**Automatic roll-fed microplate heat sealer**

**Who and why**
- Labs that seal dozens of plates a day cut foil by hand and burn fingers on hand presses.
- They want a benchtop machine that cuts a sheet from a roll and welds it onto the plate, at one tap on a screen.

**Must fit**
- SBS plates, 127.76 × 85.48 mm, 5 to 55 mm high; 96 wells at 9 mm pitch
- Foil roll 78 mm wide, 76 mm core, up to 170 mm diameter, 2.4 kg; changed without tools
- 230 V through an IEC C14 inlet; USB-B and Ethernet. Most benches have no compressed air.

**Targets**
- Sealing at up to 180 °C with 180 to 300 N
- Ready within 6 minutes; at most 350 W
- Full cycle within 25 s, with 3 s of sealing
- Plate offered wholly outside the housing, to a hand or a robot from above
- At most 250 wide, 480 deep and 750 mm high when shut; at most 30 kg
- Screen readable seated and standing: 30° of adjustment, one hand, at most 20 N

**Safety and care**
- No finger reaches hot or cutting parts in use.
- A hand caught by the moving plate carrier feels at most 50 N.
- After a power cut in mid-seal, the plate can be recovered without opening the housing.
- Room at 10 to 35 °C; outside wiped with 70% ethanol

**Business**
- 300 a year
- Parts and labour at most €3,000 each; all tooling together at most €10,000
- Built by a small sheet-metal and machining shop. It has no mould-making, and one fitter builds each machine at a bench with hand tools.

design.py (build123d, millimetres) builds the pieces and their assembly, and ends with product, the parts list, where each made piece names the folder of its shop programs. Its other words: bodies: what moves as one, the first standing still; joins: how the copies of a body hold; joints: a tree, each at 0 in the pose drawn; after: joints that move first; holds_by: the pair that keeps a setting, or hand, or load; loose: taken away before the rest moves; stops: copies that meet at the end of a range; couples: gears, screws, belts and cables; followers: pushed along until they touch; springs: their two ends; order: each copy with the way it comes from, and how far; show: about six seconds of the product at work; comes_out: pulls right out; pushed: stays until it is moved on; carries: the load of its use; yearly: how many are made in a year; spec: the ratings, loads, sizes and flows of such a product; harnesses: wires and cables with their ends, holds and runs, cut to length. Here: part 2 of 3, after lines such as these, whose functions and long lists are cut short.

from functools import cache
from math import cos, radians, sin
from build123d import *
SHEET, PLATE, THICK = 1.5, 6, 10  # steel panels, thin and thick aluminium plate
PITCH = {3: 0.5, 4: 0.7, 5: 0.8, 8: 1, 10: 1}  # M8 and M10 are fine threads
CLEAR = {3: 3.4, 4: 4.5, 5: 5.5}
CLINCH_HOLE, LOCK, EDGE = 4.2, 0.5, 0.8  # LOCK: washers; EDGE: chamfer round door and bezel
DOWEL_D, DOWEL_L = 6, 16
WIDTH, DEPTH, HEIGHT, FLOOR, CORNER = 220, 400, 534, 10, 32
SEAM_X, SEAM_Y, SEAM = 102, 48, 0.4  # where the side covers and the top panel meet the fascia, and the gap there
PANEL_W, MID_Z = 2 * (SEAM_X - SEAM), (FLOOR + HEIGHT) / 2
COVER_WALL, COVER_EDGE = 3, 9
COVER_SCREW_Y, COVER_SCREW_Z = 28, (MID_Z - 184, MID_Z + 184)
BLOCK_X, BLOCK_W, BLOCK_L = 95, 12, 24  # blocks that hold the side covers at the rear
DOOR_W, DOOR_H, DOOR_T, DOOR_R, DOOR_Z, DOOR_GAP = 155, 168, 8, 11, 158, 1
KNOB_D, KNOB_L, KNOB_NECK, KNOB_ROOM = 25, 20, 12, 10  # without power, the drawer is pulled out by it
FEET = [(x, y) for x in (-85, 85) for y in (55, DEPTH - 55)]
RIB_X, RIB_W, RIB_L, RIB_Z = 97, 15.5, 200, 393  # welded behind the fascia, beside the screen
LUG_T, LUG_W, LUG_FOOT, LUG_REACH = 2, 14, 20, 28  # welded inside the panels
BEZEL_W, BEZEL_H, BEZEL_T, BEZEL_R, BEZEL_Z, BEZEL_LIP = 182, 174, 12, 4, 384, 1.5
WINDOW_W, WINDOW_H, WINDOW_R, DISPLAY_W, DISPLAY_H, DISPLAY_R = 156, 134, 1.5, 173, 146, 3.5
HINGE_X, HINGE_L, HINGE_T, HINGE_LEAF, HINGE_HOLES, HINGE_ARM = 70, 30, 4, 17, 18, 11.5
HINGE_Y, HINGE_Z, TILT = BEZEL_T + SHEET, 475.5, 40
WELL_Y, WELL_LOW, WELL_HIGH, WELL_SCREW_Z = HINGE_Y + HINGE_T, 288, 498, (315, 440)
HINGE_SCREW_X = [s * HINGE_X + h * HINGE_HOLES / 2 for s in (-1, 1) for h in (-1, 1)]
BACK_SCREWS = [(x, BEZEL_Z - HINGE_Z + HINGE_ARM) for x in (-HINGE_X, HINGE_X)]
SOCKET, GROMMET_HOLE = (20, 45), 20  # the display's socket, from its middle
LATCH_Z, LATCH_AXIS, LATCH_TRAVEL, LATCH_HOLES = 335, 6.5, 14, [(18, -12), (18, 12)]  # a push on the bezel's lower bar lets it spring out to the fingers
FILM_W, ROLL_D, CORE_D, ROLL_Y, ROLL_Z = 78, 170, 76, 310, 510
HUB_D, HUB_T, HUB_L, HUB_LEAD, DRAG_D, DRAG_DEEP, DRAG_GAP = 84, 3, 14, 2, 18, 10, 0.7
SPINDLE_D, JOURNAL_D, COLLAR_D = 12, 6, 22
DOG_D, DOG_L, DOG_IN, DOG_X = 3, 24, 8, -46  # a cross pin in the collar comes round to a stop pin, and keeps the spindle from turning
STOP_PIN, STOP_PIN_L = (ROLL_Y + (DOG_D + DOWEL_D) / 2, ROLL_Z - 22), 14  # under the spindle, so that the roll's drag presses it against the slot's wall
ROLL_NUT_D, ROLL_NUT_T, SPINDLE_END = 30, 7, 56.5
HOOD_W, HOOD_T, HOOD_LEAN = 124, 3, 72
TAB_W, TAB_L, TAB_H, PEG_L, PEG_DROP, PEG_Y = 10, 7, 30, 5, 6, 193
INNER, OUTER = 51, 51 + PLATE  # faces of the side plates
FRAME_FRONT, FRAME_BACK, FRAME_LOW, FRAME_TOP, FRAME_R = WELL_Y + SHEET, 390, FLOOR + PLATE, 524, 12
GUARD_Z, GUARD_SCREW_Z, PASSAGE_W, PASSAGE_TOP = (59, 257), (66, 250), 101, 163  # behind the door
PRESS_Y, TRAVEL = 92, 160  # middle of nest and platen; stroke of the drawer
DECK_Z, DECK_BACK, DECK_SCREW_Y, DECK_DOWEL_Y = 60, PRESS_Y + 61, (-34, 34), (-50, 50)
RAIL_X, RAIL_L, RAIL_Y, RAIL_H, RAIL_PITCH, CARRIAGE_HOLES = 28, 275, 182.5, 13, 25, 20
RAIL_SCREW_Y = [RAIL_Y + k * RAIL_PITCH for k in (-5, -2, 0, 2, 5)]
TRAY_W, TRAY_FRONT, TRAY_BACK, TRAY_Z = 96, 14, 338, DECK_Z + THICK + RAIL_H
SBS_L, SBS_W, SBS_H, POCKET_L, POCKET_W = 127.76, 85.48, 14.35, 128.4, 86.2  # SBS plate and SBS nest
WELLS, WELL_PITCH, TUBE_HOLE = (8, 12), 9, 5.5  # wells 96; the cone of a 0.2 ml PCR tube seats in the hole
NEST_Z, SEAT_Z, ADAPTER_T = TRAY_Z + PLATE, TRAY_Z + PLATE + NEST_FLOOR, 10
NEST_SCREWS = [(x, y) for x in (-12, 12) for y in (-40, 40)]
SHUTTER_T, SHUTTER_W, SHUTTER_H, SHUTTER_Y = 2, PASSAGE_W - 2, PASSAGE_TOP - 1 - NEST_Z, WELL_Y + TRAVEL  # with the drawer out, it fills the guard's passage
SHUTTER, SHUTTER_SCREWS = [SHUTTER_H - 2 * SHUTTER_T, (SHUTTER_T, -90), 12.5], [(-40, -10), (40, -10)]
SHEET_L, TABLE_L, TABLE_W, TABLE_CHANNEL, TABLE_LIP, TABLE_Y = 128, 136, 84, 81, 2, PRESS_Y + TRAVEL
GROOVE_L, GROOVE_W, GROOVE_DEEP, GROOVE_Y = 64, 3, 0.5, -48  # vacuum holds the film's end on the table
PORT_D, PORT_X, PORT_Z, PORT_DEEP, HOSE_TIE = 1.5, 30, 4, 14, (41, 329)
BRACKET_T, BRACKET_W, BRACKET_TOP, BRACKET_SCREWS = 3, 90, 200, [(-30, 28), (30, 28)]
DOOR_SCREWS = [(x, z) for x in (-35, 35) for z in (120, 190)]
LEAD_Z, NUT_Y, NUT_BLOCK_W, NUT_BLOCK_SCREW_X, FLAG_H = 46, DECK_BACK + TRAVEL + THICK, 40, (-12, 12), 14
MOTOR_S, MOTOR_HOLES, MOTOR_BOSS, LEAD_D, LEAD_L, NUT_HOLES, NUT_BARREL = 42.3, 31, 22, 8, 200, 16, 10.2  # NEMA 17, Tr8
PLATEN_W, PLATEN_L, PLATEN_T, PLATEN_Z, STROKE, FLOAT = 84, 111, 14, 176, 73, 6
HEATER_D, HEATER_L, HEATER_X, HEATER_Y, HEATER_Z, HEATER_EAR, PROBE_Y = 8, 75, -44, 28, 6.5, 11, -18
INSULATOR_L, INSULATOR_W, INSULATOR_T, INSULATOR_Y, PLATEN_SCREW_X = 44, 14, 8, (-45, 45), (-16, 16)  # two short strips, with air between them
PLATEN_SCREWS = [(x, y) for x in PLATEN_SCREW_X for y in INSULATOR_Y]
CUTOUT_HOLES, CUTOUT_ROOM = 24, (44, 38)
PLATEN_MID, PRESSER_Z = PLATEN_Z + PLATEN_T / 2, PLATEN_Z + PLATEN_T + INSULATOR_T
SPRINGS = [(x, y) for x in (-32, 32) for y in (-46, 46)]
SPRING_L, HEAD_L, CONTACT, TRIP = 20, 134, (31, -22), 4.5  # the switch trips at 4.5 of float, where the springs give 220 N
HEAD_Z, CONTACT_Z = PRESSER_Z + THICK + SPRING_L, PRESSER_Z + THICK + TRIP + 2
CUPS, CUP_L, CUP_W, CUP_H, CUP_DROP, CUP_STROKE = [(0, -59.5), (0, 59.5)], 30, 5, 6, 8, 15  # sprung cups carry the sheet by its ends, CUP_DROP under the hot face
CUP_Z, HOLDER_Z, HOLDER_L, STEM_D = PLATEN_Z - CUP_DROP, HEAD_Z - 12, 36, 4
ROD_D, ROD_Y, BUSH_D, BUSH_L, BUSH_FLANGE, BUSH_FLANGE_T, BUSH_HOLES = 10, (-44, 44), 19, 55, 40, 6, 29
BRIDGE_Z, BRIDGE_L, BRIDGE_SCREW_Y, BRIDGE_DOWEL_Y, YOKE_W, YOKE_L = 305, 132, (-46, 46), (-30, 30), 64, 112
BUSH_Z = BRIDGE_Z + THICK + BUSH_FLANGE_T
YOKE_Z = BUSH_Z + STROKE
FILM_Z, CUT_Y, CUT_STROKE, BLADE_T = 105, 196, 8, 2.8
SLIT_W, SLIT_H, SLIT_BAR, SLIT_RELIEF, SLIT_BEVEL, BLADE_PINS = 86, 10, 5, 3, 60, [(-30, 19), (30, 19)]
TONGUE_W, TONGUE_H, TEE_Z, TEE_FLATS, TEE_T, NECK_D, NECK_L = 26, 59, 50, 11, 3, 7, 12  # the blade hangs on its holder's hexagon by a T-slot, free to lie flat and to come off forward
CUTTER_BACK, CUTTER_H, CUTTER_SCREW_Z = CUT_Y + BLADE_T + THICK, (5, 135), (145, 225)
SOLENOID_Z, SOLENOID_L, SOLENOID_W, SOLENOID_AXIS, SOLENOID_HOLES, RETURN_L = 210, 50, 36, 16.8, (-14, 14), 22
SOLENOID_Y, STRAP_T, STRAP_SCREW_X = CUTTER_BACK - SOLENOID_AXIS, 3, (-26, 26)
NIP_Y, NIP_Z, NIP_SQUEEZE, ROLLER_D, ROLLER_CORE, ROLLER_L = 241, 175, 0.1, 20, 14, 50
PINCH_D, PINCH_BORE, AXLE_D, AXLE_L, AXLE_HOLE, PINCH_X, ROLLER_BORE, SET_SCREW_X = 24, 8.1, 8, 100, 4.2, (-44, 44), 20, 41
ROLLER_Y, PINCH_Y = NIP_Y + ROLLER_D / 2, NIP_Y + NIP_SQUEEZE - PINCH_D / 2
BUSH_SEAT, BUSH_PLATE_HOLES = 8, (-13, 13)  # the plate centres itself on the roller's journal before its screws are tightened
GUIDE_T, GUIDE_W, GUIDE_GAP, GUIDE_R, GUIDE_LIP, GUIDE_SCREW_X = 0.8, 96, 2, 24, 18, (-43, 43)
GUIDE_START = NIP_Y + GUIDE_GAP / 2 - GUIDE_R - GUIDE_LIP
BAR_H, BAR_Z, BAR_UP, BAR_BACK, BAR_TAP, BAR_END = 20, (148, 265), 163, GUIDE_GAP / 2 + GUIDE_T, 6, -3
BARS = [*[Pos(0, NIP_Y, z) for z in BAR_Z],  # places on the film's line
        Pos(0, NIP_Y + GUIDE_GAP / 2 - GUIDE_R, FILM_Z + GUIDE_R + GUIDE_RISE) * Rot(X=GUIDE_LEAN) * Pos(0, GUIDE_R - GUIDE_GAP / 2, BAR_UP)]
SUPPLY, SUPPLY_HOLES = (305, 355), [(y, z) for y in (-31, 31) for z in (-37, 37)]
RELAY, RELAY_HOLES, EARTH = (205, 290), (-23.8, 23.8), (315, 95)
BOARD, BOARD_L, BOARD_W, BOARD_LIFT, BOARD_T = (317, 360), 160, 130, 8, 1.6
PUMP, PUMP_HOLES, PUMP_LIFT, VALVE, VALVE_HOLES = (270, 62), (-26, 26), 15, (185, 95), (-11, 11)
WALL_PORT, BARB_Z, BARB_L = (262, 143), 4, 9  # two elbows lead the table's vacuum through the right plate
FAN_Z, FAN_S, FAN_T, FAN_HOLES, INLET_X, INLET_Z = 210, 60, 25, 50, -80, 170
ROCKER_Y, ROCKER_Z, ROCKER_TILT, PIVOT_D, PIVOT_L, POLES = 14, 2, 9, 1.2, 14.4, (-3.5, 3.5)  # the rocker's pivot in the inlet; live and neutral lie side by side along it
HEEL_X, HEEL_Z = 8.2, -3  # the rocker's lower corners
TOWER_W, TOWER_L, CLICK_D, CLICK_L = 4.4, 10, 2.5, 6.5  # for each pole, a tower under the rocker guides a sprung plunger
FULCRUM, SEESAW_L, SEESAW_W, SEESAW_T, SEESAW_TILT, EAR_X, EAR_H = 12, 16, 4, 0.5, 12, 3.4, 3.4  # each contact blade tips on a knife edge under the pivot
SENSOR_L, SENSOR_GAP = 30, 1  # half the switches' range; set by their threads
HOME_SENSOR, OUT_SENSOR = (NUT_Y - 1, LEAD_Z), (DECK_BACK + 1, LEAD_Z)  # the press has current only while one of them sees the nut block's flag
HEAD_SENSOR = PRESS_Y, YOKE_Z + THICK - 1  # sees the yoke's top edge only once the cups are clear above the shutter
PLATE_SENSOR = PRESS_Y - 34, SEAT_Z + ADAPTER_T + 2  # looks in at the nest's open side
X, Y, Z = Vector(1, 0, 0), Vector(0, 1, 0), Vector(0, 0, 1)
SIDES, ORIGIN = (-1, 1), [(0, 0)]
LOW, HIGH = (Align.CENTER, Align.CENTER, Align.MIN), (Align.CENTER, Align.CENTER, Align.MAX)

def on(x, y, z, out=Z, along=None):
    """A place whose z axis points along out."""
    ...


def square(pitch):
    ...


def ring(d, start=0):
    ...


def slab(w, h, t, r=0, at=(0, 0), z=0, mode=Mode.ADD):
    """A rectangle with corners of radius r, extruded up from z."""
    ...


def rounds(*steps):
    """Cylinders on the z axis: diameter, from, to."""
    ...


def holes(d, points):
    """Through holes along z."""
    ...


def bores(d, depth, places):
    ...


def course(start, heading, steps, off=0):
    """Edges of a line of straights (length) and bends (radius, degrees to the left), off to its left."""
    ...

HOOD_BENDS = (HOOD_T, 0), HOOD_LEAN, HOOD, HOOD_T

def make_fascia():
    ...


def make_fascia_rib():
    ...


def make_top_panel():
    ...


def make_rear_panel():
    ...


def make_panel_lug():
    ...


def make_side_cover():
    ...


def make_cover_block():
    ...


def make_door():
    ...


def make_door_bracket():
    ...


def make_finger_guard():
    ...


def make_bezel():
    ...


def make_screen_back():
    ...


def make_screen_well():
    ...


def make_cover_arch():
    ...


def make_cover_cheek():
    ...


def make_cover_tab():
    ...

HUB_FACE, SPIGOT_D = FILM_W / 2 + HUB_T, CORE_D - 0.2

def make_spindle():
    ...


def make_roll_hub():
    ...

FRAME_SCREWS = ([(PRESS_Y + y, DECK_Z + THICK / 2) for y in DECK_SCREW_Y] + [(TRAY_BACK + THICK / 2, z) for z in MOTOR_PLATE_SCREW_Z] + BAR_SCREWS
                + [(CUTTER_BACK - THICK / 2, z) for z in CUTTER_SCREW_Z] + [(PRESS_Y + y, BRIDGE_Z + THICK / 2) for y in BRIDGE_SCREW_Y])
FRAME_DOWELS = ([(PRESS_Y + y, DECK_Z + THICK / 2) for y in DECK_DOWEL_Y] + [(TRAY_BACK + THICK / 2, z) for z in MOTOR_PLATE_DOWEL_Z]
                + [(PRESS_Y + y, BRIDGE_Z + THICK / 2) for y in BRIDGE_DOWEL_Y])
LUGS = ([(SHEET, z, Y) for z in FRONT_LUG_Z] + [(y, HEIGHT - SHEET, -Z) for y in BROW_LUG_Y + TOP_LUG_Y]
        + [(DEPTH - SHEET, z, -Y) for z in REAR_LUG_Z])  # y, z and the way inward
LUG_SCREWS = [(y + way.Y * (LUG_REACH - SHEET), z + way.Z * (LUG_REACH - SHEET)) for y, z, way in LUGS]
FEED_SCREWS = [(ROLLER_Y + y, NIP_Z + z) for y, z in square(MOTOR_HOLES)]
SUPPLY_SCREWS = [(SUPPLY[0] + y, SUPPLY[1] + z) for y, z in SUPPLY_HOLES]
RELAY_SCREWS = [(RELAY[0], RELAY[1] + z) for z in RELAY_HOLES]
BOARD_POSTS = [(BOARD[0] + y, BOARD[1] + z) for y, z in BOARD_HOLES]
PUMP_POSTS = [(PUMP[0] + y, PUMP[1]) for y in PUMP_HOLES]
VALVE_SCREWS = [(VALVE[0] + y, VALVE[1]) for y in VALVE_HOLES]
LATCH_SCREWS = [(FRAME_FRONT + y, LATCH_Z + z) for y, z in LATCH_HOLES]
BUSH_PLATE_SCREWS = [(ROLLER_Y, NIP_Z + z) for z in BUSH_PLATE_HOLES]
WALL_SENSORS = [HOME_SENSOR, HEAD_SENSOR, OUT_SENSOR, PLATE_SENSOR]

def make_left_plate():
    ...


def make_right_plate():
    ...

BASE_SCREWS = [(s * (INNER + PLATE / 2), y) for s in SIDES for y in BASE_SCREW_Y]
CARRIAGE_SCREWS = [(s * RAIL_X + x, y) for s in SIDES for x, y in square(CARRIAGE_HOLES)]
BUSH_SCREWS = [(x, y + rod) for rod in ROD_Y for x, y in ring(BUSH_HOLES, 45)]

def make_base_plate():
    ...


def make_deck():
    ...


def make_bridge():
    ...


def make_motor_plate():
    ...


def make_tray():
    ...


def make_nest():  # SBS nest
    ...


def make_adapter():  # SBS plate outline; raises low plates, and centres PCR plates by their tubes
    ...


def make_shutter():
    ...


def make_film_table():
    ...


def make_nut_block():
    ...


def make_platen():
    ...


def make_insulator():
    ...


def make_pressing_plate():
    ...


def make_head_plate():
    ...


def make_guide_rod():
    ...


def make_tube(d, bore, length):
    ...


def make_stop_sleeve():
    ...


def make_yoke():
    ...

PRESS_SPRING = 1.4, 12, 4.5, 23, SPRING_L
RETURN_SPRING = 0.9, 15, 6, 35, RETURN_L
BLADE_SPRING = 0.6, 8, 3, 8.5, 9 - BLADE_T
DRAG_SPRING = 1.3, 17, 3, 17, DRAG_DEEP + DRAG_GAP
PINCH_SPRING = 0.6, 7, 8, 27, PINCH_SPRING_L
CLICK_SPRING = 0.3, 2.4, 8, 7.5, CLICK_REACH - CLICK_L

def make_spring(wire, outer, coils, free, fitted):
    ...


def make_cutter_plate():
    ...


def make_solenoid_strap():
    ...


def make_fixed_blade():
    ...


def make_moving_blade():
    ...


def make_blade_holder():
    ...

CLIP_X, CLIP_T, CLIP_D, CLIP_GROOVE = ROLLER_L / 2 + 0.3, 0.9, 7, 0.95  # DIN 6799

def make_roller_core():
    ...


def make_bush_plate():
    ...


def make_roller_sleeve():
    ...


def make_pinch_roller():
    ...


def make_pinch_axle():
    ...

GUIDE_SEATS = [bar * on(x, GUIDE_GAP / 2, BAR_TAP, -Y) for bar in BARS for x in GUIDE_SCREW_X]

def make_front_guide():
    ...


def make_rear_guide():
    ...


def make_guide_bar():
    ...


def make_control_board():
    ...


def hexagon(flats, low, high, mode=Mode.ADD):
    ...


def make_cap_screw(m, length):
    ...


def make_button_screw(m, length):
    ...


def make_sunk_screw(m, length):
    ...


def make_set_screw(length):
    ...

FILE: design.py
@cache
def make_tapping_screw(length):
    with BuildPart() as screw:
        rounds((2.9, -length, 0), (5.5, 0, 2.4))
        fillet(screw.edges().group_by(Axis.Z)[-1], 1)
        slab(3, 0.6, 1.2, z=1.2, mode=Mode.SUBTRACT)
        slab(0.6, 3, 1.2, z=1.2, mode=Mode.SUBTRACT)
    return screw.part


@cache
def make_shoulder_screw(d, length):
    thread, head, high, key = {4: (7, 7, 3, 2), 5: (8, 9, 4, 2.5), 6: (9.5, 10, 4.5, 3)}[d]
    with BuildPart() as screw:
        rounds((d - 1, -thread, 0), (d, 0, length), (head, length, length + high))
        hexagon(key, length + high / 2, length + high, Mode.SUBTRACT)
    return screw.part


@cache
def make_nut(m, flats, high):
    with BuildPart() as nut:
        hexagon(flats, 0, high)
        holes(m, ORIGIN)
    return nut.part


@cache
def make_standoff(length):
    with BuildPart() as post:
        hexagon(5.5, 0, length)
        rounds((3, -6, 0))
        bores(3, 6, [(0, 0, length)])
    return post.part


@cache
def make_lock_washer(m):
    return make_tube(2 * m, {3: 3.2, 4: 4.3}[m], LOCK)


@cache
def make_dowel(d, length):
    with BuildPart() as pin:
        rounds((d, 0, length))
        chamfer(pin.edges().filter_by(GeomType.CIRCLE), d / 10)
    return pin.part


def make_clinch_nut():
    with BuildPart() as nut:
        rounds((CLINCH_HOLE, -0.9, 0), (6.3, 0, 1.5))
        holes(3, ORIGIN)
    return nut.part


def make_insert():
    with BuildPart() as insert:
        rounds((4, -4, 0))
        holes(3, ORIGIN)
    return insert.part


def make_e_clip(groove, t):
    with BuildPart() as clip:
        add(make_tube(2 * groove, groove, t))
        slab(2 * groove, 0.84 * groove, t, at=(-groove, 0), mode=Mode.SUBTRACT)
    return clip.part


def make_roll_nut():
    with BuildPart() as nut:
        add(make_tube(ROLL_NUT_D, 10, ROLL_NUT_T))
        with PolarLocations(ROLL_NUT_D / 2 + 0.3, 24):
            Cylinder(1, 2 * ROLL_NUT_T, mode=Mode.SUBTRACT)
    return nut.part


def make_door_knob():
    with BuildPart() as knob:
        rounds((KNOB_NECK, 0, KNOB_ROOM), (KNOB_D, KNOB_ROOM, KNOB_L))
        fillet(knob.edges().group_by(Axis.Z)[-1], 3)
        bores(4, 8, [on(0, 0, 0, -Z)])
    return knob.part


def make_foot():
    with BuildPart() as foot:
        Cone(8.5, 10, FLOOR, align=LOW)
        bores(9, FLOOR - 2.8, [on(0, 0, 0, -Z)])
        holes(4.3, ORIGIN)
    return foot.part


def make_grommet():
    with BuildPart() as grommet:
        rounds((GROMMET_HOLE + 5, -SHEET - 2, -SHEET), (GROMMET_HOLE, -SHEET, 0), (GROMMET_HOLE + 5, 0, 2))
        holes(GROMMET_HOLE - 5, ORIGIN)
    return grommet.part


def make_rubber_mount():
    with BuildPart() as mount:
        rounds((4, -10, 0), (15, 0, PUMP_LIFT))
        bores(4, 4, [(0, 0, PUMP_LIFT)])
    return mount.part


# Bought units
def make_stepper(length, shaft):
    with BuildPart() as motor:
        Box(MOTOR_S, MOTOR_S, length, align=HIGH)
        chamfer(motor.edges().filter_by(Axis.Z), 4.5)
        rounds((MOTOR_BOSS, 0, 2))
        bores(shaft + 0.2, 9, [(0, 0, 2)])
        bores(3, 4.5, square(MOTOR_HOLES))
        slab(12, 12, 7, at=(0, -MOTOR_S / 2), z=1 - length)  # JST PH 4 socket
    return motor.part


def make_lead_screw(slot=0):
    with BuildPart() as screw:
        rounds((LEAD_D, -6.8, LEAD_L))
        chamfer(screw.edges().group_by(Axis.Z)[-1], 0.8)
        if slot:  # without power, a screwdriver through the middle vent winds the head up
            slab(slot, LEAD_D, 2, z=LEAD_L - 2, mode=Mode.SUBTRACT)
    return screw.part


def make_lead_nut():
    with BuildPart() as nut:
        rounds((NUT_BARREL, -5, 10), (22, -3.5, 0))
        holes(LEAD_D + 0.1, ORIGIN)
        holes(3, ring(NUT_HOLES))
    return nut.part


def make_motor_shaft():
    with BuildPart() as shaft:
        rounds((5, -6.8, 24))
        slab(2, 5, 15, at=(3, 0), z=9, mode=Mode.SUBTRACT)
    return shaft.part


def make_rail():
    with BuildPart() as rail:
        slab(12, RAIL_L, 8)
        for s in SIDES:
            slab(2, RAIL_L, 2, at=(s * 6, 0), z=4.5, mode=Mode.SUBTRACT)  # ball tracks
        places = [(0, k * RAIL_PITCH, 8) for k in range(-5, 6)]
        bores(3.5, 8, places)
        bores(6, 4.5, places)
    return rail.part


def make_carriage():
    with BuildPart() as carriage:
        slab(27, 45.4, 10, z=3)
        slab(12.1, 45.4, 8.05, mode=Mode.SUBTRACT)
        for s in SIDES:
            slab(2, 45.4, 1.9, at=(s * 6.05, 0), z=4.55)
        bores(3, 3.5, [(x, y, RAIL_H) for x, y in square(CARRIAGE_HOLES)])
    return carriage.part


def make_ball_bush():
    with BuildPart() as bush:
        rounds((BUSH_D - 0.01, -BUSH_L, 0), (BUSH_FLANGE, -BUSH_FLANGE_T, 0))
        holes(ROD_D + 0.02, ORIGIN)
        holes(CLEAR[4], ring(BUSH_HOLES, 45))
        bores(7.5, 4.1, ring(BUSH_HOLES, 45))
    return bush.part


def make_plain_bush():
    with BuildPart() as bush:
        rounds((BUSH_SEAT, -5, 0), (12, 0, 1))
        holes(JOURNAL_D, ORIGIN)
    return bush.part


def make_solenoid():
    with BuildPart() as frame:
        slab(SOLENOID_W, 31, SOLENOID_L, at=(0, SOLENOID_AXIS - 15.5), z=-SOLENOID_L / 2)
        holes(4.2, ORIGIN)
        bores(12.2, 35, [(0, 0, SOLENOID_L / 2)])
        bores(4, 3, [on(0, SOLENOID_AXIS, z, Y) for z in SOLENOID_HOLES])
    return frame.part


PIN_END = FILM_Z + TEE_Z + TEE_T - SOLENOID_Z


def make_plunger():
    groove = SOLENOID_L / 2 + RETURN_L
    with BuildPart() as plunger:
        rounds((4, PIN_END, 0), (12, CUT_STROKE - 9.5, groove), (10, groove, groove + 1.25), (12, groove + 1.25, groove + 6))
    return plunger.part


def make_hinge_leaf(way):
    """The fixed leaf (way 1) reaches up from the pin, the moving one (-1) down."""
    with BuildPart() as leaf:
        slab(HINGE_L, HINGE_LEAF - HINGE_T - 0.3, HINGE_T, 1, at=(0, way * (HINGE_LEAF + HINGE_T + 0.3) / 2), z=-HINGE_T)
        for x, long in [(-11.25, 7.5), (11.25, 7.5)] if way > 0 else [(0, 14.6)]:
            slab(long, 6, HINGE_T, at=(x, way * 3), z=-HINGE_T)
            with Locations(on(x, 0, 0, X)):
                Cylinder(HINGE_T, long)
        with Locations(on(0, 0, 0, X)):
            Cylinder(2 if way > 0 else 2.02, HINGE_L, mode=Mode.ADD if way > 0 else Mode.SUBTRACT)
        holes(CLEAR[3], [(s * HINGE_HOLES / 2, way * HINGE_ARM) for s in SIDES])
    return leaf.part


def make_push_latch():
    with BuildPart() as latch:
        slab(54, 34, 2.5, 2, at=(27, 0))
        slab(54, 13, 2 * LATCH_AXIS, at=(27, 0))
        bores(6.6, 30, [on(0, 0, LATCH_AXIS, -X)])
        holes(4, LATCH_HOLES)
    return latch.part


def make_latch_plunger():
    with BuildPart() as plunger:
        rounds((6.5, -30, 0))
        fillet(plunger.edges().group_by(Axis.Z)[-1], 2)
    return plunger.part


def make_display():
    with BuildPart() as display:
        slab(DISPLAY_W, DISPLAY_H, BEZEL_T - BEZEL_LIP, DISPLAY_R)
    return display.part


def make_sensor():
    with BuildPart() as sensor:
        rounds((8, 0, SENSOR_L))
    return sensor.part


def make_heater():
    with BuildPart() as heater:
        rounds((HEATER_D - 0.03, -HEATER_L, 0))
        slab(HEATER_EAR + 10, 10, 1, 3, at=(HEATER_EAR / 2, 0), z=HEATER_X + PLATEN_W / 2)
        holes(CLEAR[3], [(HEATER_EAR, 0)])
    return heater.part


def make_probe():
    with BuildPart() as probe:
        rounds((4, -7, 0))
        hexagon(7, 0, 8)
    return probe.part


def make_cutout():
    with BuildPart() as cutout:
        slab(8, 32, 0.8, 3.9)
        rounds((16.2, 0, 2.3), (15, 0, 13), (3, 13, 17))  # with its reset button
        for s in SIDES:
            slab(6.3, 0.8, 9, at=(0, s * 6), z=13)
        holes(CLEAR[3], [(0, s * CUTOUT_HOLES / 2) for s in SIDES])
    return cutout.part


FILTER_L, SWITCH_L = 16, 28
INTAKE = Vector(OUTER + PUMP_LIFT + 22, PUMP[0] - 14, PUMP[1] + 5)


@cache
def make_fitting(*barbs):
    """A miniature M3 elbow or tee; its barbs point these ways along x."""
    with BuildPart() as fitting:
        rounds((3, -2.5, 0), (5, 0, BARB_Z + 2.5))
        hexagon(5, 0, 1.5)
        with Locations(*[on(0, 0, BARB_Z, X * s) for s in barbs]):
            Cylinder(1.6, BARB_L, align=LOW)
        bores(1.6, BARB_Z + 3.3, [on(0, 0, -2.5, -Z)])
        bores(1.6, BARB_L, [on(s * BARB_L, 0, BARB_Z, X * s) for s in barbs])
    return fitting.part


def make_cup_holder():
    with BuildPart() as holder:
        rounds((8, 0, HOLDER_L))
        bores(STEM_D + 0.05, HOLDER_L - 7, [on(0, 0, 0, -Z)])
        bores(3, 4, [(0, 0, HOLDER_L)])
        holes(2, ORIGIN)
    return holder.part


def make_cup_stem():
    return make_tube(STEM_D, 2, HOLDER_Z + HOLDER_L - 7 - CUP_STROKE - CUP_Z - CUP_H / 2)


def make_suction_cup():
    with BuildPart() as cup:
        slab(CUP_L, CUP_W, CUP_H, CUP_W / 2 - 0.1)
        slab(CUP_L - 1, CUP_W - 1, 1, CUP_W / 2 - 0.6, mode=Mode.SUBTRACT)
        bores(STEM_D, CUP_H / 2, [(0, 0, CUP_H)])
        holes(2, ORIGIN)
    return cup.part


def make_pump():
    with BuildPart() as pump:
        slab(64, 26, 2, 4)
        slab(28, 28, 28, 4, z=2)
        with Locations(on(0, 14, 16, Y)):
            Cylinder(12.2, 31, align=LOW)
        with Locations(on(-14, 5, 22, -X), on(-14, -5, 22, -X)):
            Cylinder(1.6, 6, align=LOW)
        holes(CLEAR[4], [(x, 0) for x in PUMP_HOLES])
    return pump.part


def make_filter():
    with BuildPart() as body:
        rounds((6, 0, 6), (12, 6, 10), (3.2, 10, FILTER_L))
        bores(3.2, 6, [on(0, 0, 0, -Z)])
        holes(1.8, ORIGIN)
    return body.part


def make_valve():
    with BuildPart() as valve:
        slab(30, 12, 2, 2)
        slab(14, 36, 16, 1, z=2)
        with Locations(on(0, 18, 11, Y), on(7, 12, 11, X), on(7, -12, 11, X)):  # to the cups, the table and the pump
            Cylinder(1.6, 7, align=LOW)
        bores(5, 5, [on(-7, -12, 11, -X)])  # gauge port, on the pump's side
        holes(CLEAR[3], [(x, 0) for x in VALVE_HOLES])
    return valve.part


def make_vacuum_switch():
    with BuildPart() as switch:
        rounds((5, -4, 0), (10, 0, SWITCH_L))
        hexagon(10, 0, 5)
    return switch.part


def make_fan():
    with BuildPart() as fan:
        slab(FAN_S, FAN_S, FAN_T, 4)
        holes(57, ORIGIN)
        holes(4.3, square(FAN_HOLES))
        slab(58, 4, 3)
        rounds((31, 0, 3))
    return fan.part


def make_fan_rotor():
    with BuildPart() as rotor:
        rounds((31, 3.2, FAN_T - 1))
        with Locations((0, 0, 14)), PolarLocations(20, 7):
            Box(13, 14, 1, rotation=(45, 0, 0))
    return rotor.part


def make_supply():
    with BuildPart() as supply:
        slab(82, 99, 1.5)
        slab(82, 82, 30, at=(0, 8.5))
        slab(49, 15, 17, at=(-14, -40))  # five screw terminals
        with Locations((0, 8.5, 30)), GridLocations(8, 8, 8, 8):
            Cylinder(2.5, 4, mode=Mode.SUBTRACT)
        bores(3, 2.5, [on(x, y, 0, -Z) for x, y in SUPPLY_HOLES])
    return supply.part


def make_relay():
    with BuildPart() as relay:
        slab(45, 60, 23, 2)
        for s in SIDES:
            slab(45, 12, 9, at=(0, s * 24), z=14, mode=Mode.SUBTRACT)  # terminals
            slab(10, 12, 20, at=(0, s * 24), z=3, mode=Mode.SUBTRACT)
        holes(CLEAR[4], [(0, y) for y in RELAY_HOLES])
    return relay.part


def make_inlet():  # IEC C14
    knife = ROCKER_Z - FULCRUM
    floor = knife - SEESAW_L / 2 * sin(radians(SEESAW_TILT)) - 1
    stop = ROCKER_Z + Vector(HEEL_X, 0, HEEL_Z).rotate(Axis.Y, ROCKER_TILT).Z
    with BuildPart() as inlet:
        slab(31, 51.5, 3, 2)
        slab(27.1, 47.1, 24, 2.3, z=-24)
        slab(24.6, 16.6, 16.5, 2, at=(0, -13.5), z=-13.5, mode=Mode.SUBTRACT)
        slab(19.2, 13, 3 - floor, at=(0, ROCKER_Y), z=floor, mode=Mode.SUBTRACT)
        slab(20, 1, stop - floor, at=(0, ROCKER_Y), z=floor)  # the barrier between the poles stops the rocker
        with Locations(on(0, ROCKER_Y, ROCKER_Z, Y)):
            Cylinder(PIVOT_D / 2 + 0.05, PIVOT_L + 0.2, mode=Mode.SUBTRACT)
        for y in POLES:
            with BuildSketch(Plane.XZ.offset(-ROCKER_Y - y)):
                Polygon((-1, floor), (1, floor), (0, knife), align=None)  # knife edge
            extrude(amount=SEESAW_W / 2, both=True)
            for s in SIDES:
                slab(2, SEESAW_W, 1, at=(s * SEESAW_L / 2, ROCKER_Y + y), z=floor)  # fixed contact, and the blade's rest
                slab(0.6, 0.4, knife + 1 - floor, at=(0, ROCKER_Y + y + s * (SEESAW_W / 2 - 0.2)), z=floor)  # horns keep the blade on its edge
        slab(24, 8, 1, at=(0, 0.3), z=2, mode=Mode.SUBTRACT)  # fuse drawer
        for x, y in (-7, -15.5), (7, -15.5), (0, -11.5):
            slab(2, 4, 15, at=(x, y), z=-13.5)
        for x in -8, 0, 8:
            slab(0.8, 4.8, 8, at=(x, 0), z=-32)
        for s in SIDES:
            slab(1, 8, 3, at=(s * 13.9, 0), z=-SHEET - 3.05)  # snaps
    return inlet.part


def make_rocker():
    with BuildPart() as rocker:
        with BuildSketch(Plane.XZ):
            Polygon((-8.8, 3.2), (0, 1.8), (8.8, 3.2), (HEEL_X, HEEL_Z), (-HEEL_X, HEEL_Z), align=None)
        extrude(amount=6.3, both=True)
        with Locations(on(0, 0, 0, Y)):
            Cylinder(PIVOT_D / 2, PIVOT_L)
        for y in POLES:
            slab(TOWER_W, SEESAW_W, TOWER_L, at=(0, y), z=-TOWER_L)
        bores(CLICK_D + 0.1, TOWER_L, [on(0, y, -TOWER_L, -Z) for y in POLES])
    return rocker.part


def make_rocker_plunger():
    with BuildPart() as plunger:
        rounds((CLICK_D, 0, CLICK_L - CLICK_D / 2))
        with Locations((0, 0, CLICK_L - CLICK_D / 2)):
            Sphere(CLICK_D / 2)
    return plunger.part


def make_contact_blade():
    with BuildPart() as blade:
        slab(SEESAW_L, SEESAW_W, SEESAW_T)
        for s in SIDES:
            slab(SEESAW_T, SEESAW_W, EAR_H, at=(s * EAR_X, 0))  # past centre the rocker's tower meets an ear, so that even a stuck contact parts
            slab(0.9, 1, SEESAW_T, at=(0, s * SEESAW_W / 2), mode=Mode.SUBTRACT)  # for the horns
    return blade.part


def make_microplate():  # SBS plate, wells 96
    with BuildPart() as plate:
        slab(SBS_W, SBS_L, 2.41, 3)
        slab(81.3, 123.5, SBS_H, 2)
        with Locations((0, 0, SBS_H)), GridLocations(WELL_PITCH, WELL_PITCH, *WELLS):
            Cylinder(3.4, 11, align=HIGH, mode=Mode.SUBTRACT)
    return plate.part


def outside(side, points, lift=0):
    """Places on a side plate's outer face."""
    return [on(side * (OUTER + lift), y, z, X * side, Y * side) for y, z in points]


def inside(side, points):
    return [on(side * INNER, y, z, -X * side) for y, z in points]


def both(points, lift=0):
    return outside(-1, points, lift) + outside(1, points, lift)


def head(points, z, out=Z):
    """Places about the press's axis."""
    return [on(x, PRESS_Y + y, z, out) for x, y in points]


def front(y, points, z=0, out=-Y):
    """Places on an upright face across the machine."""
    return [on(x, y, z + v, out) for x, v in points]


RODS = [(0, y) for y in ROD_Y]
EARTHS = [on(-PLATEN_W / 2, PRESS_Y, PLATEN_MID, -X)] + outside(-1, [EARTH])
MOTOR_SEATS = front(TRAY_BACK, square(MOTOR_HOLES), LEAD_Z) + head(square(MOTOR_HOLES), BRIDGE_Z + THICK)
LUG_SEATS = [p for place in LUG_SCREWS for p in both([place], LUG_T)]
PUMP_SEATS, MOUNT_SEATS = outside(1, PUMP_POSTS, PUMP_LIFT + 2), inside(1, PUMP_POSTS)
HEATER_SEATS = [on(-PLATEN_W / 2 - 1, PRESS_Y + s * (HEATER_Y + HEATER_EAR), PLATEN_Z + HEATER_Z, -X) for s in SIDES]
SOLENOID_SEATS = front(CUTTER_BACK + STRAP_T, [(0, z) for z in SOLENOID_HOLES], SOLENOID_Z, Y)
ELBOWS = [on(TABLE_W / 2, TABLE_Y + GROOVE_Y, NEST_Z + PORT_Z, X), *inside(1, [WALL_PORT]), on(OUTER, *WALL_PORT, X, -Z), head(CUPS, HOLDER_Z + HOLDER_L)[0] * Rot(Z=180)]
TEE = head(CUPS, HOLDER_Z + HOLDER_L)[1]
SWITCH_AT = Vector(OUTER + 11, VALVE[0] - 7, VALVE[1] - 12)
INLET_AT = on(INLET_X, DEPTH, INLET_Z, Y, -X)
ROCKER_AT = INLET_AT * Pos(0, ROCKER_Y, ROCKER_Z) * Rot(Y=-ROCKER_TILT)
CLICK_SEATS = [ROCKER_AT * on(0, y, 0, -Z) for y in POLES]
CLICK_PLUNGERS = [seat * Pos(Z=CLICK_SPRING[-1]) for seat in CLICK_SEATS]
SEESAWS = [INLET_AT * Pos(0, ROCKER_Y + y, ROCKER_Z - FULCRUM) * Rot(Y=SEESAW_TILT) for y in POLES]
HOOD_AT = DEPTH - (course(*HOOD_BENDS[:3], HOOD_T)[-1] @ 1).X  # the cover ends on the rear panel

if __name__ == "__main__":
    assembly = Compound(children=[
        Pos(0, DEPTH / 2, FLOOR) * make_base_plate(),  # Base plate-1
        *[Pos(x, y) * make_foot() for x, y in FEET],  # Foot
        *[on(x, y, FLOOR - 2.8, -Z) * make_button_screw(4, 8) for x, y in FEET],  # Foot screw
        on(-OUTER, 0, 0, X) * make_left_plate(),  # Left plate-1
        on(INNER, 0, 0, X) * make_right_plate(),  # Right plate-1
        *[on(x, y, FLOOR, -Z) * make_sunk_screw(3, 12) for x, y in BASE_SCREWS],  # Base screw
        *[p * make_cap_screw(4, 16) for p in both(FRAME_SCREWS)],  # Frame screw
        *[p * make_dowel(DOWEL_D, DOWEL_L) for p in both(FRAME_DOWELS, -DOWEL_L)],  # Dowel pin
        *[p * make_dowel(DOWEL_D, STOP_PIN_L) for p in both([STOP_PIN], -STOP_PIN_L)],  # Stop pin
        Pos(0, PRESS_Y, DECK_Z) * make_deck(),  # Deck-1
        Pos(0, PRESS_Y, BRIDGE_Z) * make_bridge(),  # Bridge-1
        on(0, TRAY_BACK + THICK, LEAD_Z, -Y) * make_motor_plate(),  # Motor plate-1

        Pos(0, 0, TRAY_Z) * make_tray(),  # Tray-1
        *[on(s * RAIL_X, RAIL_Y, TRAY_Z, -Z) * make_rail() for s in SIDES],  # Rail
        *[on(s * RAIL_X, PRESS_Y, TRAY_Z, -Z) * make_carriage() for s in SIDES],  # Carriage
        *[on(s * RAIL_X, y, TRAY_Z - 3.5, -Z) * make_cap_screw(3, 8) for s in SIDES for y in RAIL_SCREW_Y],  # Rail screw
        *[p * make_sunk_screw(3, 12) for p in head(CARRIAGE_SCREWS, DECK_Z + 1, -Z)],  # Carriage screw
        Pos(0, PRESS_Y, NEST_Z) * make_nest(),  # Nest-1
        Pos(0, TABLE_Y, NEST_Z) * make_film_table(),  # Film table-1
        *[on(x, y + middle, TRAY_Z, -Z) * make_cap_screw(3, 10) for middle in (PRESS_Y, TABLE_Y) for x, y in NEST_SCREWS],  # Nest screw
        Pos(0, SHUTTER_Y, NEST_Z) * make_shutter(),  # Shutter-1
        *[Pos(x, SHUTTER_Y + y, NEST_Z + SHUTTER_T) * make_button_screw(3, 8) for x, y in SHUTTER_SCREWS],  # Shutter screw
        Pos(0, PRESS_Y, SEAT_Z) * make_adapter(),  # Adapter-1
        Pos(0, PRESS_Y, SEAT_Z + ADAPTER_T) * make_microplate(),  # Microplate-1
        Pos(0, DOOR_T, TRAY_Z) * make_door_bracket(),  # Door bracket-1
        *[on(x, y, TRAY_Z - BRACKET_T, -Z) * make_cap_screw(4, 8) for x, y in BRACKET_SCREWS],  # Bracket screw
        on(0, DOOR_T, DOOR_Z, -Y) * make_door(),  # Door-1
        *[p * make_insert() for p in front(DOOR_T, DOOR_SCREWS, out=Y)],  # Door insert
        *[p * make_button_screw(3, 6) for p in front(DOOR_T + BRACKET_T, DOOR_SCREWS, out=Y)],  # Door screw
        on(0, 0, DOOR_Z, -Y) * make_door_knob(),  # Door knob-1
        on(0, DOOR_T + BRACKET_T, DOOR_Z, Y) * make_cap_screw(4, 16),  # Knob screw-1
        on(0, NUT_Y, LEAD_Z, -Y) * make_nut_block(),  # Nut block-1
        *[on(x, NUT_Y - THICK / 2, NEST_Z) * make_sunk_screw(4, 16) for x in NUT_BLOCK_SCREW_X],  # Block screw
        on(0, TRAY_BACK + THICK, LEAD_Z, -Y, -Z) * make_stepper(40, LEAD_D),  # Drawer motor-1
        on(0, TRAY_BACK + THICK, LEAD_Z, -Y) * make_lead_screw(),  # Drawer lead screw-1
        on(0, NUT_Y, LEAD_Z, -Y) * make_lead_nut(),  # Drawer nut-1
        *[p * make_lock_washer(3) for p in MOTOR_SEATS + inside(1, FEED_SCREWS)],  # Motor lock washer
        *[p * Pos(Z=LOCK) * make_cap_screw(3, 14) for p in MOTOR_SEATS],  # Motor screw
        *[p * make_cap_screw(3, 14) for p in front(NUT_Y - THICK, ring(NUT_HOLES), LEAD_Z) + head(ring(NUT_HOLES), YOKE_Z + THICK)],  # Nut screw

        on(0, PRESS_Y, BRIDGE_Z, Z, Y) * make_stepper(48, LEAD_D),  # Press motor-1
        Pos(0, PRESS_Y, BRIDGE_Z) * make_lead_screw(slot=1),  # Press lead screw-1
        Pos(0, PRESS_Y, YOKE_Z) * make_lead_nut(),  # Press nut-1
        *[p * make_ball_bush() for p in head(RODS, BUSH_Z)],  # Ball bush
        *[p * make_cap_screw(4, 10) for p in head(BUSH_SCREWS, BUSH_Z - 4.1)],  # Bush screw
        Pos(0, PRESS_Y, YOKE_Z) * make_yoke(),  # Yoke-1
        *[p * make_guide_rod() for p in head(RODS, HEAD_Z + THICK)],  # Guide rod
        *[p * make_stop_sleeve() for p in head(RODS, HEAD_Z + THICK)],  # Stop sleeve
        *[p * make_cap_screw(5, 20) for p in head(RODS, HEAD_Z, -Z) + head(RODS, YOKE_Z + THICK)],  # Rod screw
        Pos(0, PRESS_Y, HEAD_Z) * make_head_plate(),  # Head plate-1
        *[p * make_spring(*PRESS_SPRING) for p in head(SPRINGS, HEAD_Z - SPRING_L)],  # Press spring
        *[p * make_tube(8, 6.2, SPRING_L - FLOAT) for p in head(SPRINGS, HEAD_Z - SPRING_L)],  # Spring sleeve
        *[p * make_shoulder_screw(6, SPRING_L + THICK) for p in head(SPRINGS, HEAD_Z - SPRING_L)],  # Hanger screw
        Pos(0, PRESS_Y, PRESSER_Z) * make_pressing_plate(),  # Pressing plate-1
        *[Pos(0, PRESS_Y + y, PLATEN_Z + PLATEN_T) * make_insulator() for y in INSULATOR_Y],  # Insulator
        Pos(0, PRESS_Y, PLATEN_Z) * make_platen(),  # Platen-1
        *[p * make_tube(9, 4.3, LOCK) for p in head(PLATEN_SCREWS, PRESSER_Z + THICK)],  # Wave washer
        *[p * make_cap_screw(4, 25) for p in head(PLATEN_SCREWS, PRESSER_Z + THICK + LOCK)],  # Platen screw
        *[on(HEATER_X, PRESS_Y + s * HEATER_Y, PLATEN_Z + HEATER_Z, -X, Y * s) * make_heater() for s in SIDES],  # Heater
        *[p * make_lock_washer(3) for p in HEATER_SEATS],  # Heater lock washer
        *[p * Pos(Z=LOCK) * make_cap_screw(3, 6) for p in HEATER_SEATS],  # Heater screw
        Pos(0, PRESS_Y, PLATEN_Z + PLATEN_T) * make_cutout(),  # Thermal cut-out-1
        *[Pos(0, PRESS_Y + s * CUTOUT_HOLES / 2, PLATEN_Z + PLATEN_T + 0.8) * make_cap_screw(3, 6) for s in SIDES],  # Cut-out screw
        on(PLATEN_W / 2, PRESS_Y + PROBE_Y, PLATEN_MID, X) * make_probe(),  # Temperature sensor-1
        *[p * make_lock_washer(4) for p in EARTHS],  # Earth lock washer
        *[p * Pos(Z=LOCK) * make_cap_screw(4, 6) for p in EARTHS],  # Earth screw
        *[p * make_cup_holder() for p in head(CUPS, HOLDER_Z)],  # Cup holder
        *[p * make_cup_stem() for p in head(CUPS, CUP_Z + CUP_H / 2)],  # Cup stem
        *[p * make_suction_cup() for p in head(CUPS, CUP_Z)],  # Suction cup
        *[p * make_nut(8, 13, 4) for p in head(CUPS, HEAD_Z + THICK)],  # Holder nut
        *[p * make_fitting(1) for p in ELBOWS],  # Vacuum elbow
        TEE * make_fitting(1, -1),  # Vacuum tee-1

        on(0, CUTTER_BACK, FILM_Z, -Y) * make_cutter_plate(),  # Cutter plate-1
        on(0, CUT_Y + BLADE_T, FILM_Z, -Y) * make_fixed_blade(),  # Fixed blade-1
        on(0, CUT_Y, FILM_Z, -Y) * make_moving_blade(),  # Moving blade-1
        *[p * make_shoulder_screw(5, 10) for p in front(CUT_Y, BLADE_PINS, FILM_Z)],  # Blade guide screw
        *[p * make_tube(10, 5.3, 1) for p in front(CUT_Y - BLADE_T, BLADE_PINS, FILM_Z)],  # Blade washer
        *[p * make_spring(*BLADE_SPRING) for p in front(CUT_Y - BLADE_T - 1, BLADE_PINS, FILM_Z)],  # Blade spring
        on(0, SOLENOID_Y, FILM_Z + TEE_Z, Z, Y) * make_blade_holder(),  # Blade holder-1
        Pos(0, SOLENOID_Y, SOLENOID_Z) * make_solenoid(),  # Solenoid-1
        Pos(0, SOLENOID_Y, SOLENOID_Z) * make_plunger(),  # Solenoid plunger-1
        Pos(0, SOLENOID_Y, SOLENOID_Z + SOLENOID_L / 2) * make_spring(*RETURN_SPRING),  # Return spring-1
        Pos(0, SOLENOID_Y, SOLENOID_Z + SOLENOID_L / 2 + RETURN_L) * make_e_clip(10, 1.2),  # Plunger clip-1
        on(0, CUTTER_BACK, SOLENOID_Z, Y) * make_solenoid_strap(),  # Solenoid strap-1
        *[p * make_lock_washer(4) for p in SOLENOID_SEATS],  # Solenoid lock washer
        *[p * Pos(Z=LOCK) * make_cap_screw(4, 6) for p in SOLENOID_SEATS],  # Solenoid screw
        *[on(x, CUTTER_BACK + STRAP_T, SOLENOID_Z, Y) * make_cap_screw(4, 12) for x in STRAP_SCREW_X],  # Strap screw

        on(0, PINCH_Y, NIP_Z, X) * make_pinch_axle(),  # Pinch axle-1
        on(-ROLLER_L / 2, PINCH_Y, NIP_Z, X) * make_pinch_roller(),  # Pinch roller-1
        *[on(s * CLIP_X, PINCH_Y, NIP_Z, X * s, Z) * make_e_clip(CLIP_D, CLIP_T) for s in SIDES],  # E-clip
        *[on(x, CUTTER_BACK, NIP_Z, Y) * make_shoulder_screw(4, 25) for x in PINCH_X],  # Pinch guide screw
        *[on(x, CUTTER_BACK, NIP_Z, Y) * make_spring(*PINCH_SPRING) for x in PINCH_X],  # Pinch spring

        on(0, ROLLER_Y, NIP_Z, X) * make_roller_core(),  # Roller core-1
        on(-ROLLER_L / 2, ROLLER_Y, NIP_Z, X) * make_roller_sleeve(),  # Roller sleeve-1
        on(SET_SCREW_X, ROLLER_Y + ROLLER_CORE / 2, NIP_Z, Y) * make_set_screw(5),  # Roller screw-1
        outside(-1, [(ROLLER_Y, NIP_Z)])[0] * make_bush_plate(),  # Bush plate-1
        outside(-1, [(ROLLER_Y, NIP_Z)], PLATE)[0] * make_plain_bush(),  # Roller bush-1
        *[p * make_tube(7, 3.2, LOCK) for p in outside(-1, BUSH_PLATE_SCREWS, PLATE)],  # Bush plate washer
        *[p * make_cap_screw(3, 12) for p in outside(-1, BUSH_PLATE_SCREWS, PLATE + LOCK)],  # Bush plate screw
        on(OUTER, ROLLER_Y, NIP_Z, -X) * make_stepper(34, 5),  # Feed motor-1
        on(OUTER, ROLLER_Y, NIP_Z, -X) * make_motor_shaft(),  # Feed motor shaft-1
        *[p * Pos(Z=LOCK) * make_cap_screw(3, 10) for p in inside(1, FEED_SCREWS)],  # Feed screw
        Pos(0, GUIDE_START, FILM_Z) * make_front_guide(),  # Front guide-1
        Pos(0, GUIDE_START, FILM_Z) * make_rear_guide(),  # Rear guide-1
        *[bar * on(0, BAR_BACK + THICK, 0, -Y) * make_guide_bar() for bar in BARS],  # Guide bar
        *[p * make_tube(6, 3.2, GUIDE_GAP) for p in GUIDE_SEATS],  # Guide spacer
        *[p * Pos(Z=GUIDE_GAP + GUIDE_T) * make_button_screw(3, 10) for p in GUIDE_SEATS],  # Guide screw

        on(0, ROLL_Y, ROLL_Z, X, Z) * make_spindle(),  # Spindle-1
        on(DOG_X, ROLL_Y, ROLL_Z - COLLAR_D / 2 + DOG_IN, -Z) * make_dowel(DOG_D, DOG_L),  # Cross pin-1
        *[on(s * FILM_W / 2, ROLL_Y, ROLL_Z, -X * s) * make_roll_hub() for s in SIDES],  # Roll hub
        on(-FILM_W / 2, ROLL_Y, ROLL_Z, X) * make_tube(ROLL_D, CORE_D, FILM_W),  # Film roll-1
        on(HUB_FACE - DRAG_DEEP, ROLL_Y, ROLL_Z, X) * make_spring(*DRAG_SPRING),  # Drag spring-1
        on(HUB_FACE + DRAG_GAP, ROLL_Y, ROLL_Z, X) * make_roll_nut(),  # Roll nut-1
        Pos(0, HOOD_AT, HEIGHT) * make_cover_arch(),  # Cover arch-1
        *[on(x, HOOD_AT, HEIGHT, X) * make_cover_cheek() for x in (-HOOD_W / 2, HOOD_W / 2 - HOOD_T)],  # Cover cheek
        *[on(x, PEG_Y, HEIGHT, X) * make_cover_tab() for x in (HOOD_T - HOOD_W / 2, HOOD_W / 2 - HOOD_T - TAB_W)],  # Cover tab

        Pos(0, 0, MID_Z) * make_fascia(),  # Fascia-1
        *[on(s * RIB_X, SHEET + RIB_W / 2, RIB_Z, X * s) * make_fascia_rib() for s in SIDES],  # Fascia rib
        Pos(0, SEAM_Y, HEIGHT - SHEET) * make_top_panel(),  # Top panel-1
        Pos(0, DEPTH, MID_Z) * make_rear_panel(),  # Rear panel-1
        *[on(s * OUTER, y, z, way, (X * s).cross(way)) * make_panel_lug() for y, z, way in LUGS for s in SIDES],  # Panel lug
        *[p * make_lock_washer(4) for p in LUG_SEATS],  # Lug lock washer
        *[p * Pos(Z=LOCK) * make_button_screw(4, 8) for p in LUG_SEATS],  # Lug screw
        *[on(s * SEAM_X, DEPTH / 2, MID_Z, X * s) * make_side_cover() for s in SIDES],  # Side cover
        *[on(s * BLOCK_X, DEPTH - SHEET, z, Z * s, X * s) * make_cover_block() for s in SIDES for z in COVER_SCREW_Z],  # Cover block
        *[on(s * BLOCK_X, DEPTH, z, Y) * make_tapping_screw(9.5) for s in SIDES for z in COVER_SCREW_Z],  # Rear screw
        *[p * make_standoff(WIDTH / 2 - COVER_WALL - OUTER) for p in both([(COVER_SCREW_Y, z) for z in COVER_SCREW_Z])],  # Cover post
        *[p * make_sunk_screw(3, 8) for p in both([(COVER_SCREW_Y, z) for z in COVER_SCREW_Z], WIDTH / 2 - OUTER)],  # Cover screw

        on(0, FRAME_FRONT, 0, -Y) * make_finger_guard(),  # Finger guard-1
        *[on(s * (INNER + PLATE / 2), WELL_Y, z, -Y) * make_button_screw(3, 8) for s in SIDES for z in GUARD_SCREW_Z],  # Guard screw

        Pos(0, WELL_Y, WELL_LOW) * make_screen_well(),  # Screen well-1
        *[on(s * (INNER + PLATE / 2), WELL_Y, z, -Y) * make_button_screw(3, 8) for s in SIDES for z in WELL_SCREW_Z],  # Well screw
        *[on(x, WELL_Y + SHEET, HINGE_Z + HINGE_ARM, Y) * make_clinch_nut() for x in HINGE_SCREW_X],  # Clinch nut
        front(WELL_Y, [SOCKET], BEZEL_Z)[0] * make_grommet(),  # Grommet-1
        *[on(x, HINGE_Y, HINGE_Z + HINGE_ARM, -Y) * make_button_screw(3, 8) for x in HINGE_SCREW_X],  # Hinge screw
        *[on(s * HINGE_X, HINGE_Y, HINGE_Z, -Y) * make_hinge_leaf(1) for s in SIDES],  # Hinge fixed leaf
        *[on(s * HINGE_X, HINGE_Y, HINGE_Z, -Y) * make_hinge_leaf(-1) for s in SIDES],  # Hinge moving leaf
        *[on(x, WELL_Y, HINGE_Z - HINGE_ARM, Y) * make_tapping_screw(13) for x in HINGE_SCREW_X],  # Leaf screw
        on(0, BEZEL_T, BEZEL_Z, -Y) * make_bezel(),  # Bezel-1
        on(0, BEZEL_T, BEZEL_Z, -Y) * make_display(),  # Touch screen-1
        on(0, HINGE_Y, BEZEL_Z, -Y) * make_screen_back(),  # Screen back-1
        *[p * make_tapping_screw(9.5) for p in front(HINGE_Y, BACK_SCREWS, BEZEL_Z, Y)],  # Back screw
        outside(1, [(FRAME_FRONT, LATCH_Z)])[0] * make_push_latch(),  # Push latch-1
        on(OUTER + LATCH_AXIS, HINGE_Y, LATCH_Z, -Y) * make_latch_plunger(),  # Latch plunger-1
        *[p * make_button_screw(3, 8) for p in outside(1, LATCH_SCREWS, 2.5)],  # Latch screw

        outside(-1, [SUPPLY])[0] * make_supply(),  # Power supply-1
        *[p * make_cap_screw(3, 8) for p in inside(-1, SUPPLY_SCREWS)],  # Supply screw
        outside(-1, [RELAY])[0] * make_relay(),  # Solid state relay-1
        *[p * make_cap_screw(4, 8) for p in outside(-1, RELAY_SCREWS, 3)],  # Relay screw
        INLET_AT * make_inlet(),  # Mains inlet-1
        ROCKER_AT * make_rocker(),  # Mains rocker-1
        *[p * make_spring(*CLICK_SPRING) for p in CLICK_SEATS],  # Rocker spring
        *[p * make_rocker_plunger() for p in CLICK_PLUNGERS],  # Rocker plunger
        *[p * make_contact_blade() for p in SEESAWS],  # Contact blade
        on(0, DEPTH - SHEET, FAN_Z, -Y) * make_fan(),  # Fan-1
        on(0, DEPTH - SHEET, FAN_Z, -Y) * make_fan_rotor(),  # Fan rotor-1
        *[p * make_button_screw(4, 35) for p in front(DEPTH, square(FAN_HOLES), FAN_Z, Y)],  # Fan screw
        *[p * make_nut(4, 7, 5) for p in front(DEPTH - SHEET - FAN_T, square(FAN_HOLES), FAN_Z)],  # Fan nut
        *[p * make_standoff(BOARD_LIFT) for p in outside(1, BOARD_POSTS)],  # Board post
        outside(1, [BOARD], BOARD_LIFT)[0] * make_control_board(),  # Control board-1
        *[p * make_button_screw(3, 6) for p in outside(1, BOARD_POSTS, BOARD_LIFT + BOARD_T)],  # Board screw
        *[p * make_rubber_mount() for p in outside(1, PUMP_POSTS)],  # Rubber mount
        outside(1, [PUMP], PUMP_LIFT)[0] * make_pump(),  # Vacuum pump-1
        *[p * make_lock_washer(4) for p in MOUNT_SEATS + PUMP_SEATS],  # Pump lock washer
        *[p * Pos(Z=LOCK) * make_nut(4, 7, 3.2) for p in MOUNT_SEATS],  # Mount nut
        *[p * Pos(Z=LOCK) * make_cap_screw(4, 6) for p in PUMP_SEATS],  # Pump screw
        on(*INTAKE, -Y) * make_filter(),  # Membrane filter-1
        outside(1, [VALVE])[0] * make_valve(),  # Vacuum valve-1
        *[p * make_cap_screw(3, 8) for p in outside(1, VALVE_SCREWS, 2)],  # Valve screw
        on(*SWITCH_AT, -Y) * make_vacuum_switch(),  # Vacuum switch-1
        on(TRAY_W / 2 + SENSOR_GAP, *HOME_SENSOR, X) * make_sensor(),  # Proximity switch-1
        on(YOKE_W / 2 + SENSOR_GAP, *HEAD_SENSOR, X) * make_sensor(),  # Proximity switch-2
        on(TRAY_W / 2 + SENSOR_GAP, *OUT_SENSOR, X) * make_sensor(),  # Proximity switch-3
        head([CONTACT], CONTACT_Z)[0] * make_sensor(),  # Contact switch-1
        on(INNER, *PLATE_SENSOR, X) * make_sensor(),  # Light sensor-1
        on(0, NIP_Y + BAR_BACK, BAR_Z[1], Y) * make_sensor(),  # Light sensor-2
        *[p * make_nut(8, 13, 4) for p in outside(1, WALL_SENSORS) + head([CONTACT], HEAD_Z + THICK) + [on(0, NIP_Y + BAR_BACK + THICK, BAR_Z[1], Y)]],  # Sensor nut
    ])


def n(name, *numbers):
    """Copies by name: n("Rail", 2) gives both, n("Rail", 2, 2) the second only."""
    first, last = numbers if len(numbers) == 2 else (1, *numbers)
    return [f"{name}-{k}" for k in range(first, last + 1)]


def ones(*names):
    return [f"{name}-1" for name in names]


def made(name, material, finish, **more):
    return {name: {"folder": name.lower().replace(" ", "_"), "material": material, "finish": finish, **more}}


def unit(bought, material, finish, grams, *threads, **more):
    return {"bought": bought, "material": material, "finish": finish, "grams": grams, "threads": [t for group in threads for t in group], **more}


def male(d, low, high, pitch=None):
    return [{"male": True, "d": d, "pitch": pitch or PITCH[d], "from": [0, 0, low], "to": [0, 0, high]}]


def female(d, points, low, high, pitch=None):
    return [{"male": False, "d": d, "pitch": pitch or PITCH[d], "from": [x, y, low], "to": [x, y, high]} for x, y in points]


def put(copies, way=Z, travel=40):
    return {"put": [copies] if isinstance(copies, str) else copies, "from": way, "travel": travel}


def act(name, joint, start, end, grip, at, by, curve, hold="Base plate-1"):
    return {"act": name, "joint": joint, "from": start, "to": end, "grip": grip, "at": at, "hold": hold, "by": by, "curve": curve, "source": "worked"}


def group(name, first, *steps):
    return {"group": name, "steps": [{"put": first}, *steps]}


ALUMINIUM, STEEL, STAINLESS, WHITE, SMOKE = "aluminium 6061-T6", "steel DC01", "stainless steel 304", "#ececf0", "clear dark grey"
FRAME_PIECES = "Left plate", "Right plate", "Deck", "Bridge", "Motor plate", "Cutter plate", "Guide bar", "Base plate", "Bush plate"
ANODISED = "Tray", "Nest", "Adapter", "Nut block", "Yoke", "Head plate", "Film table"
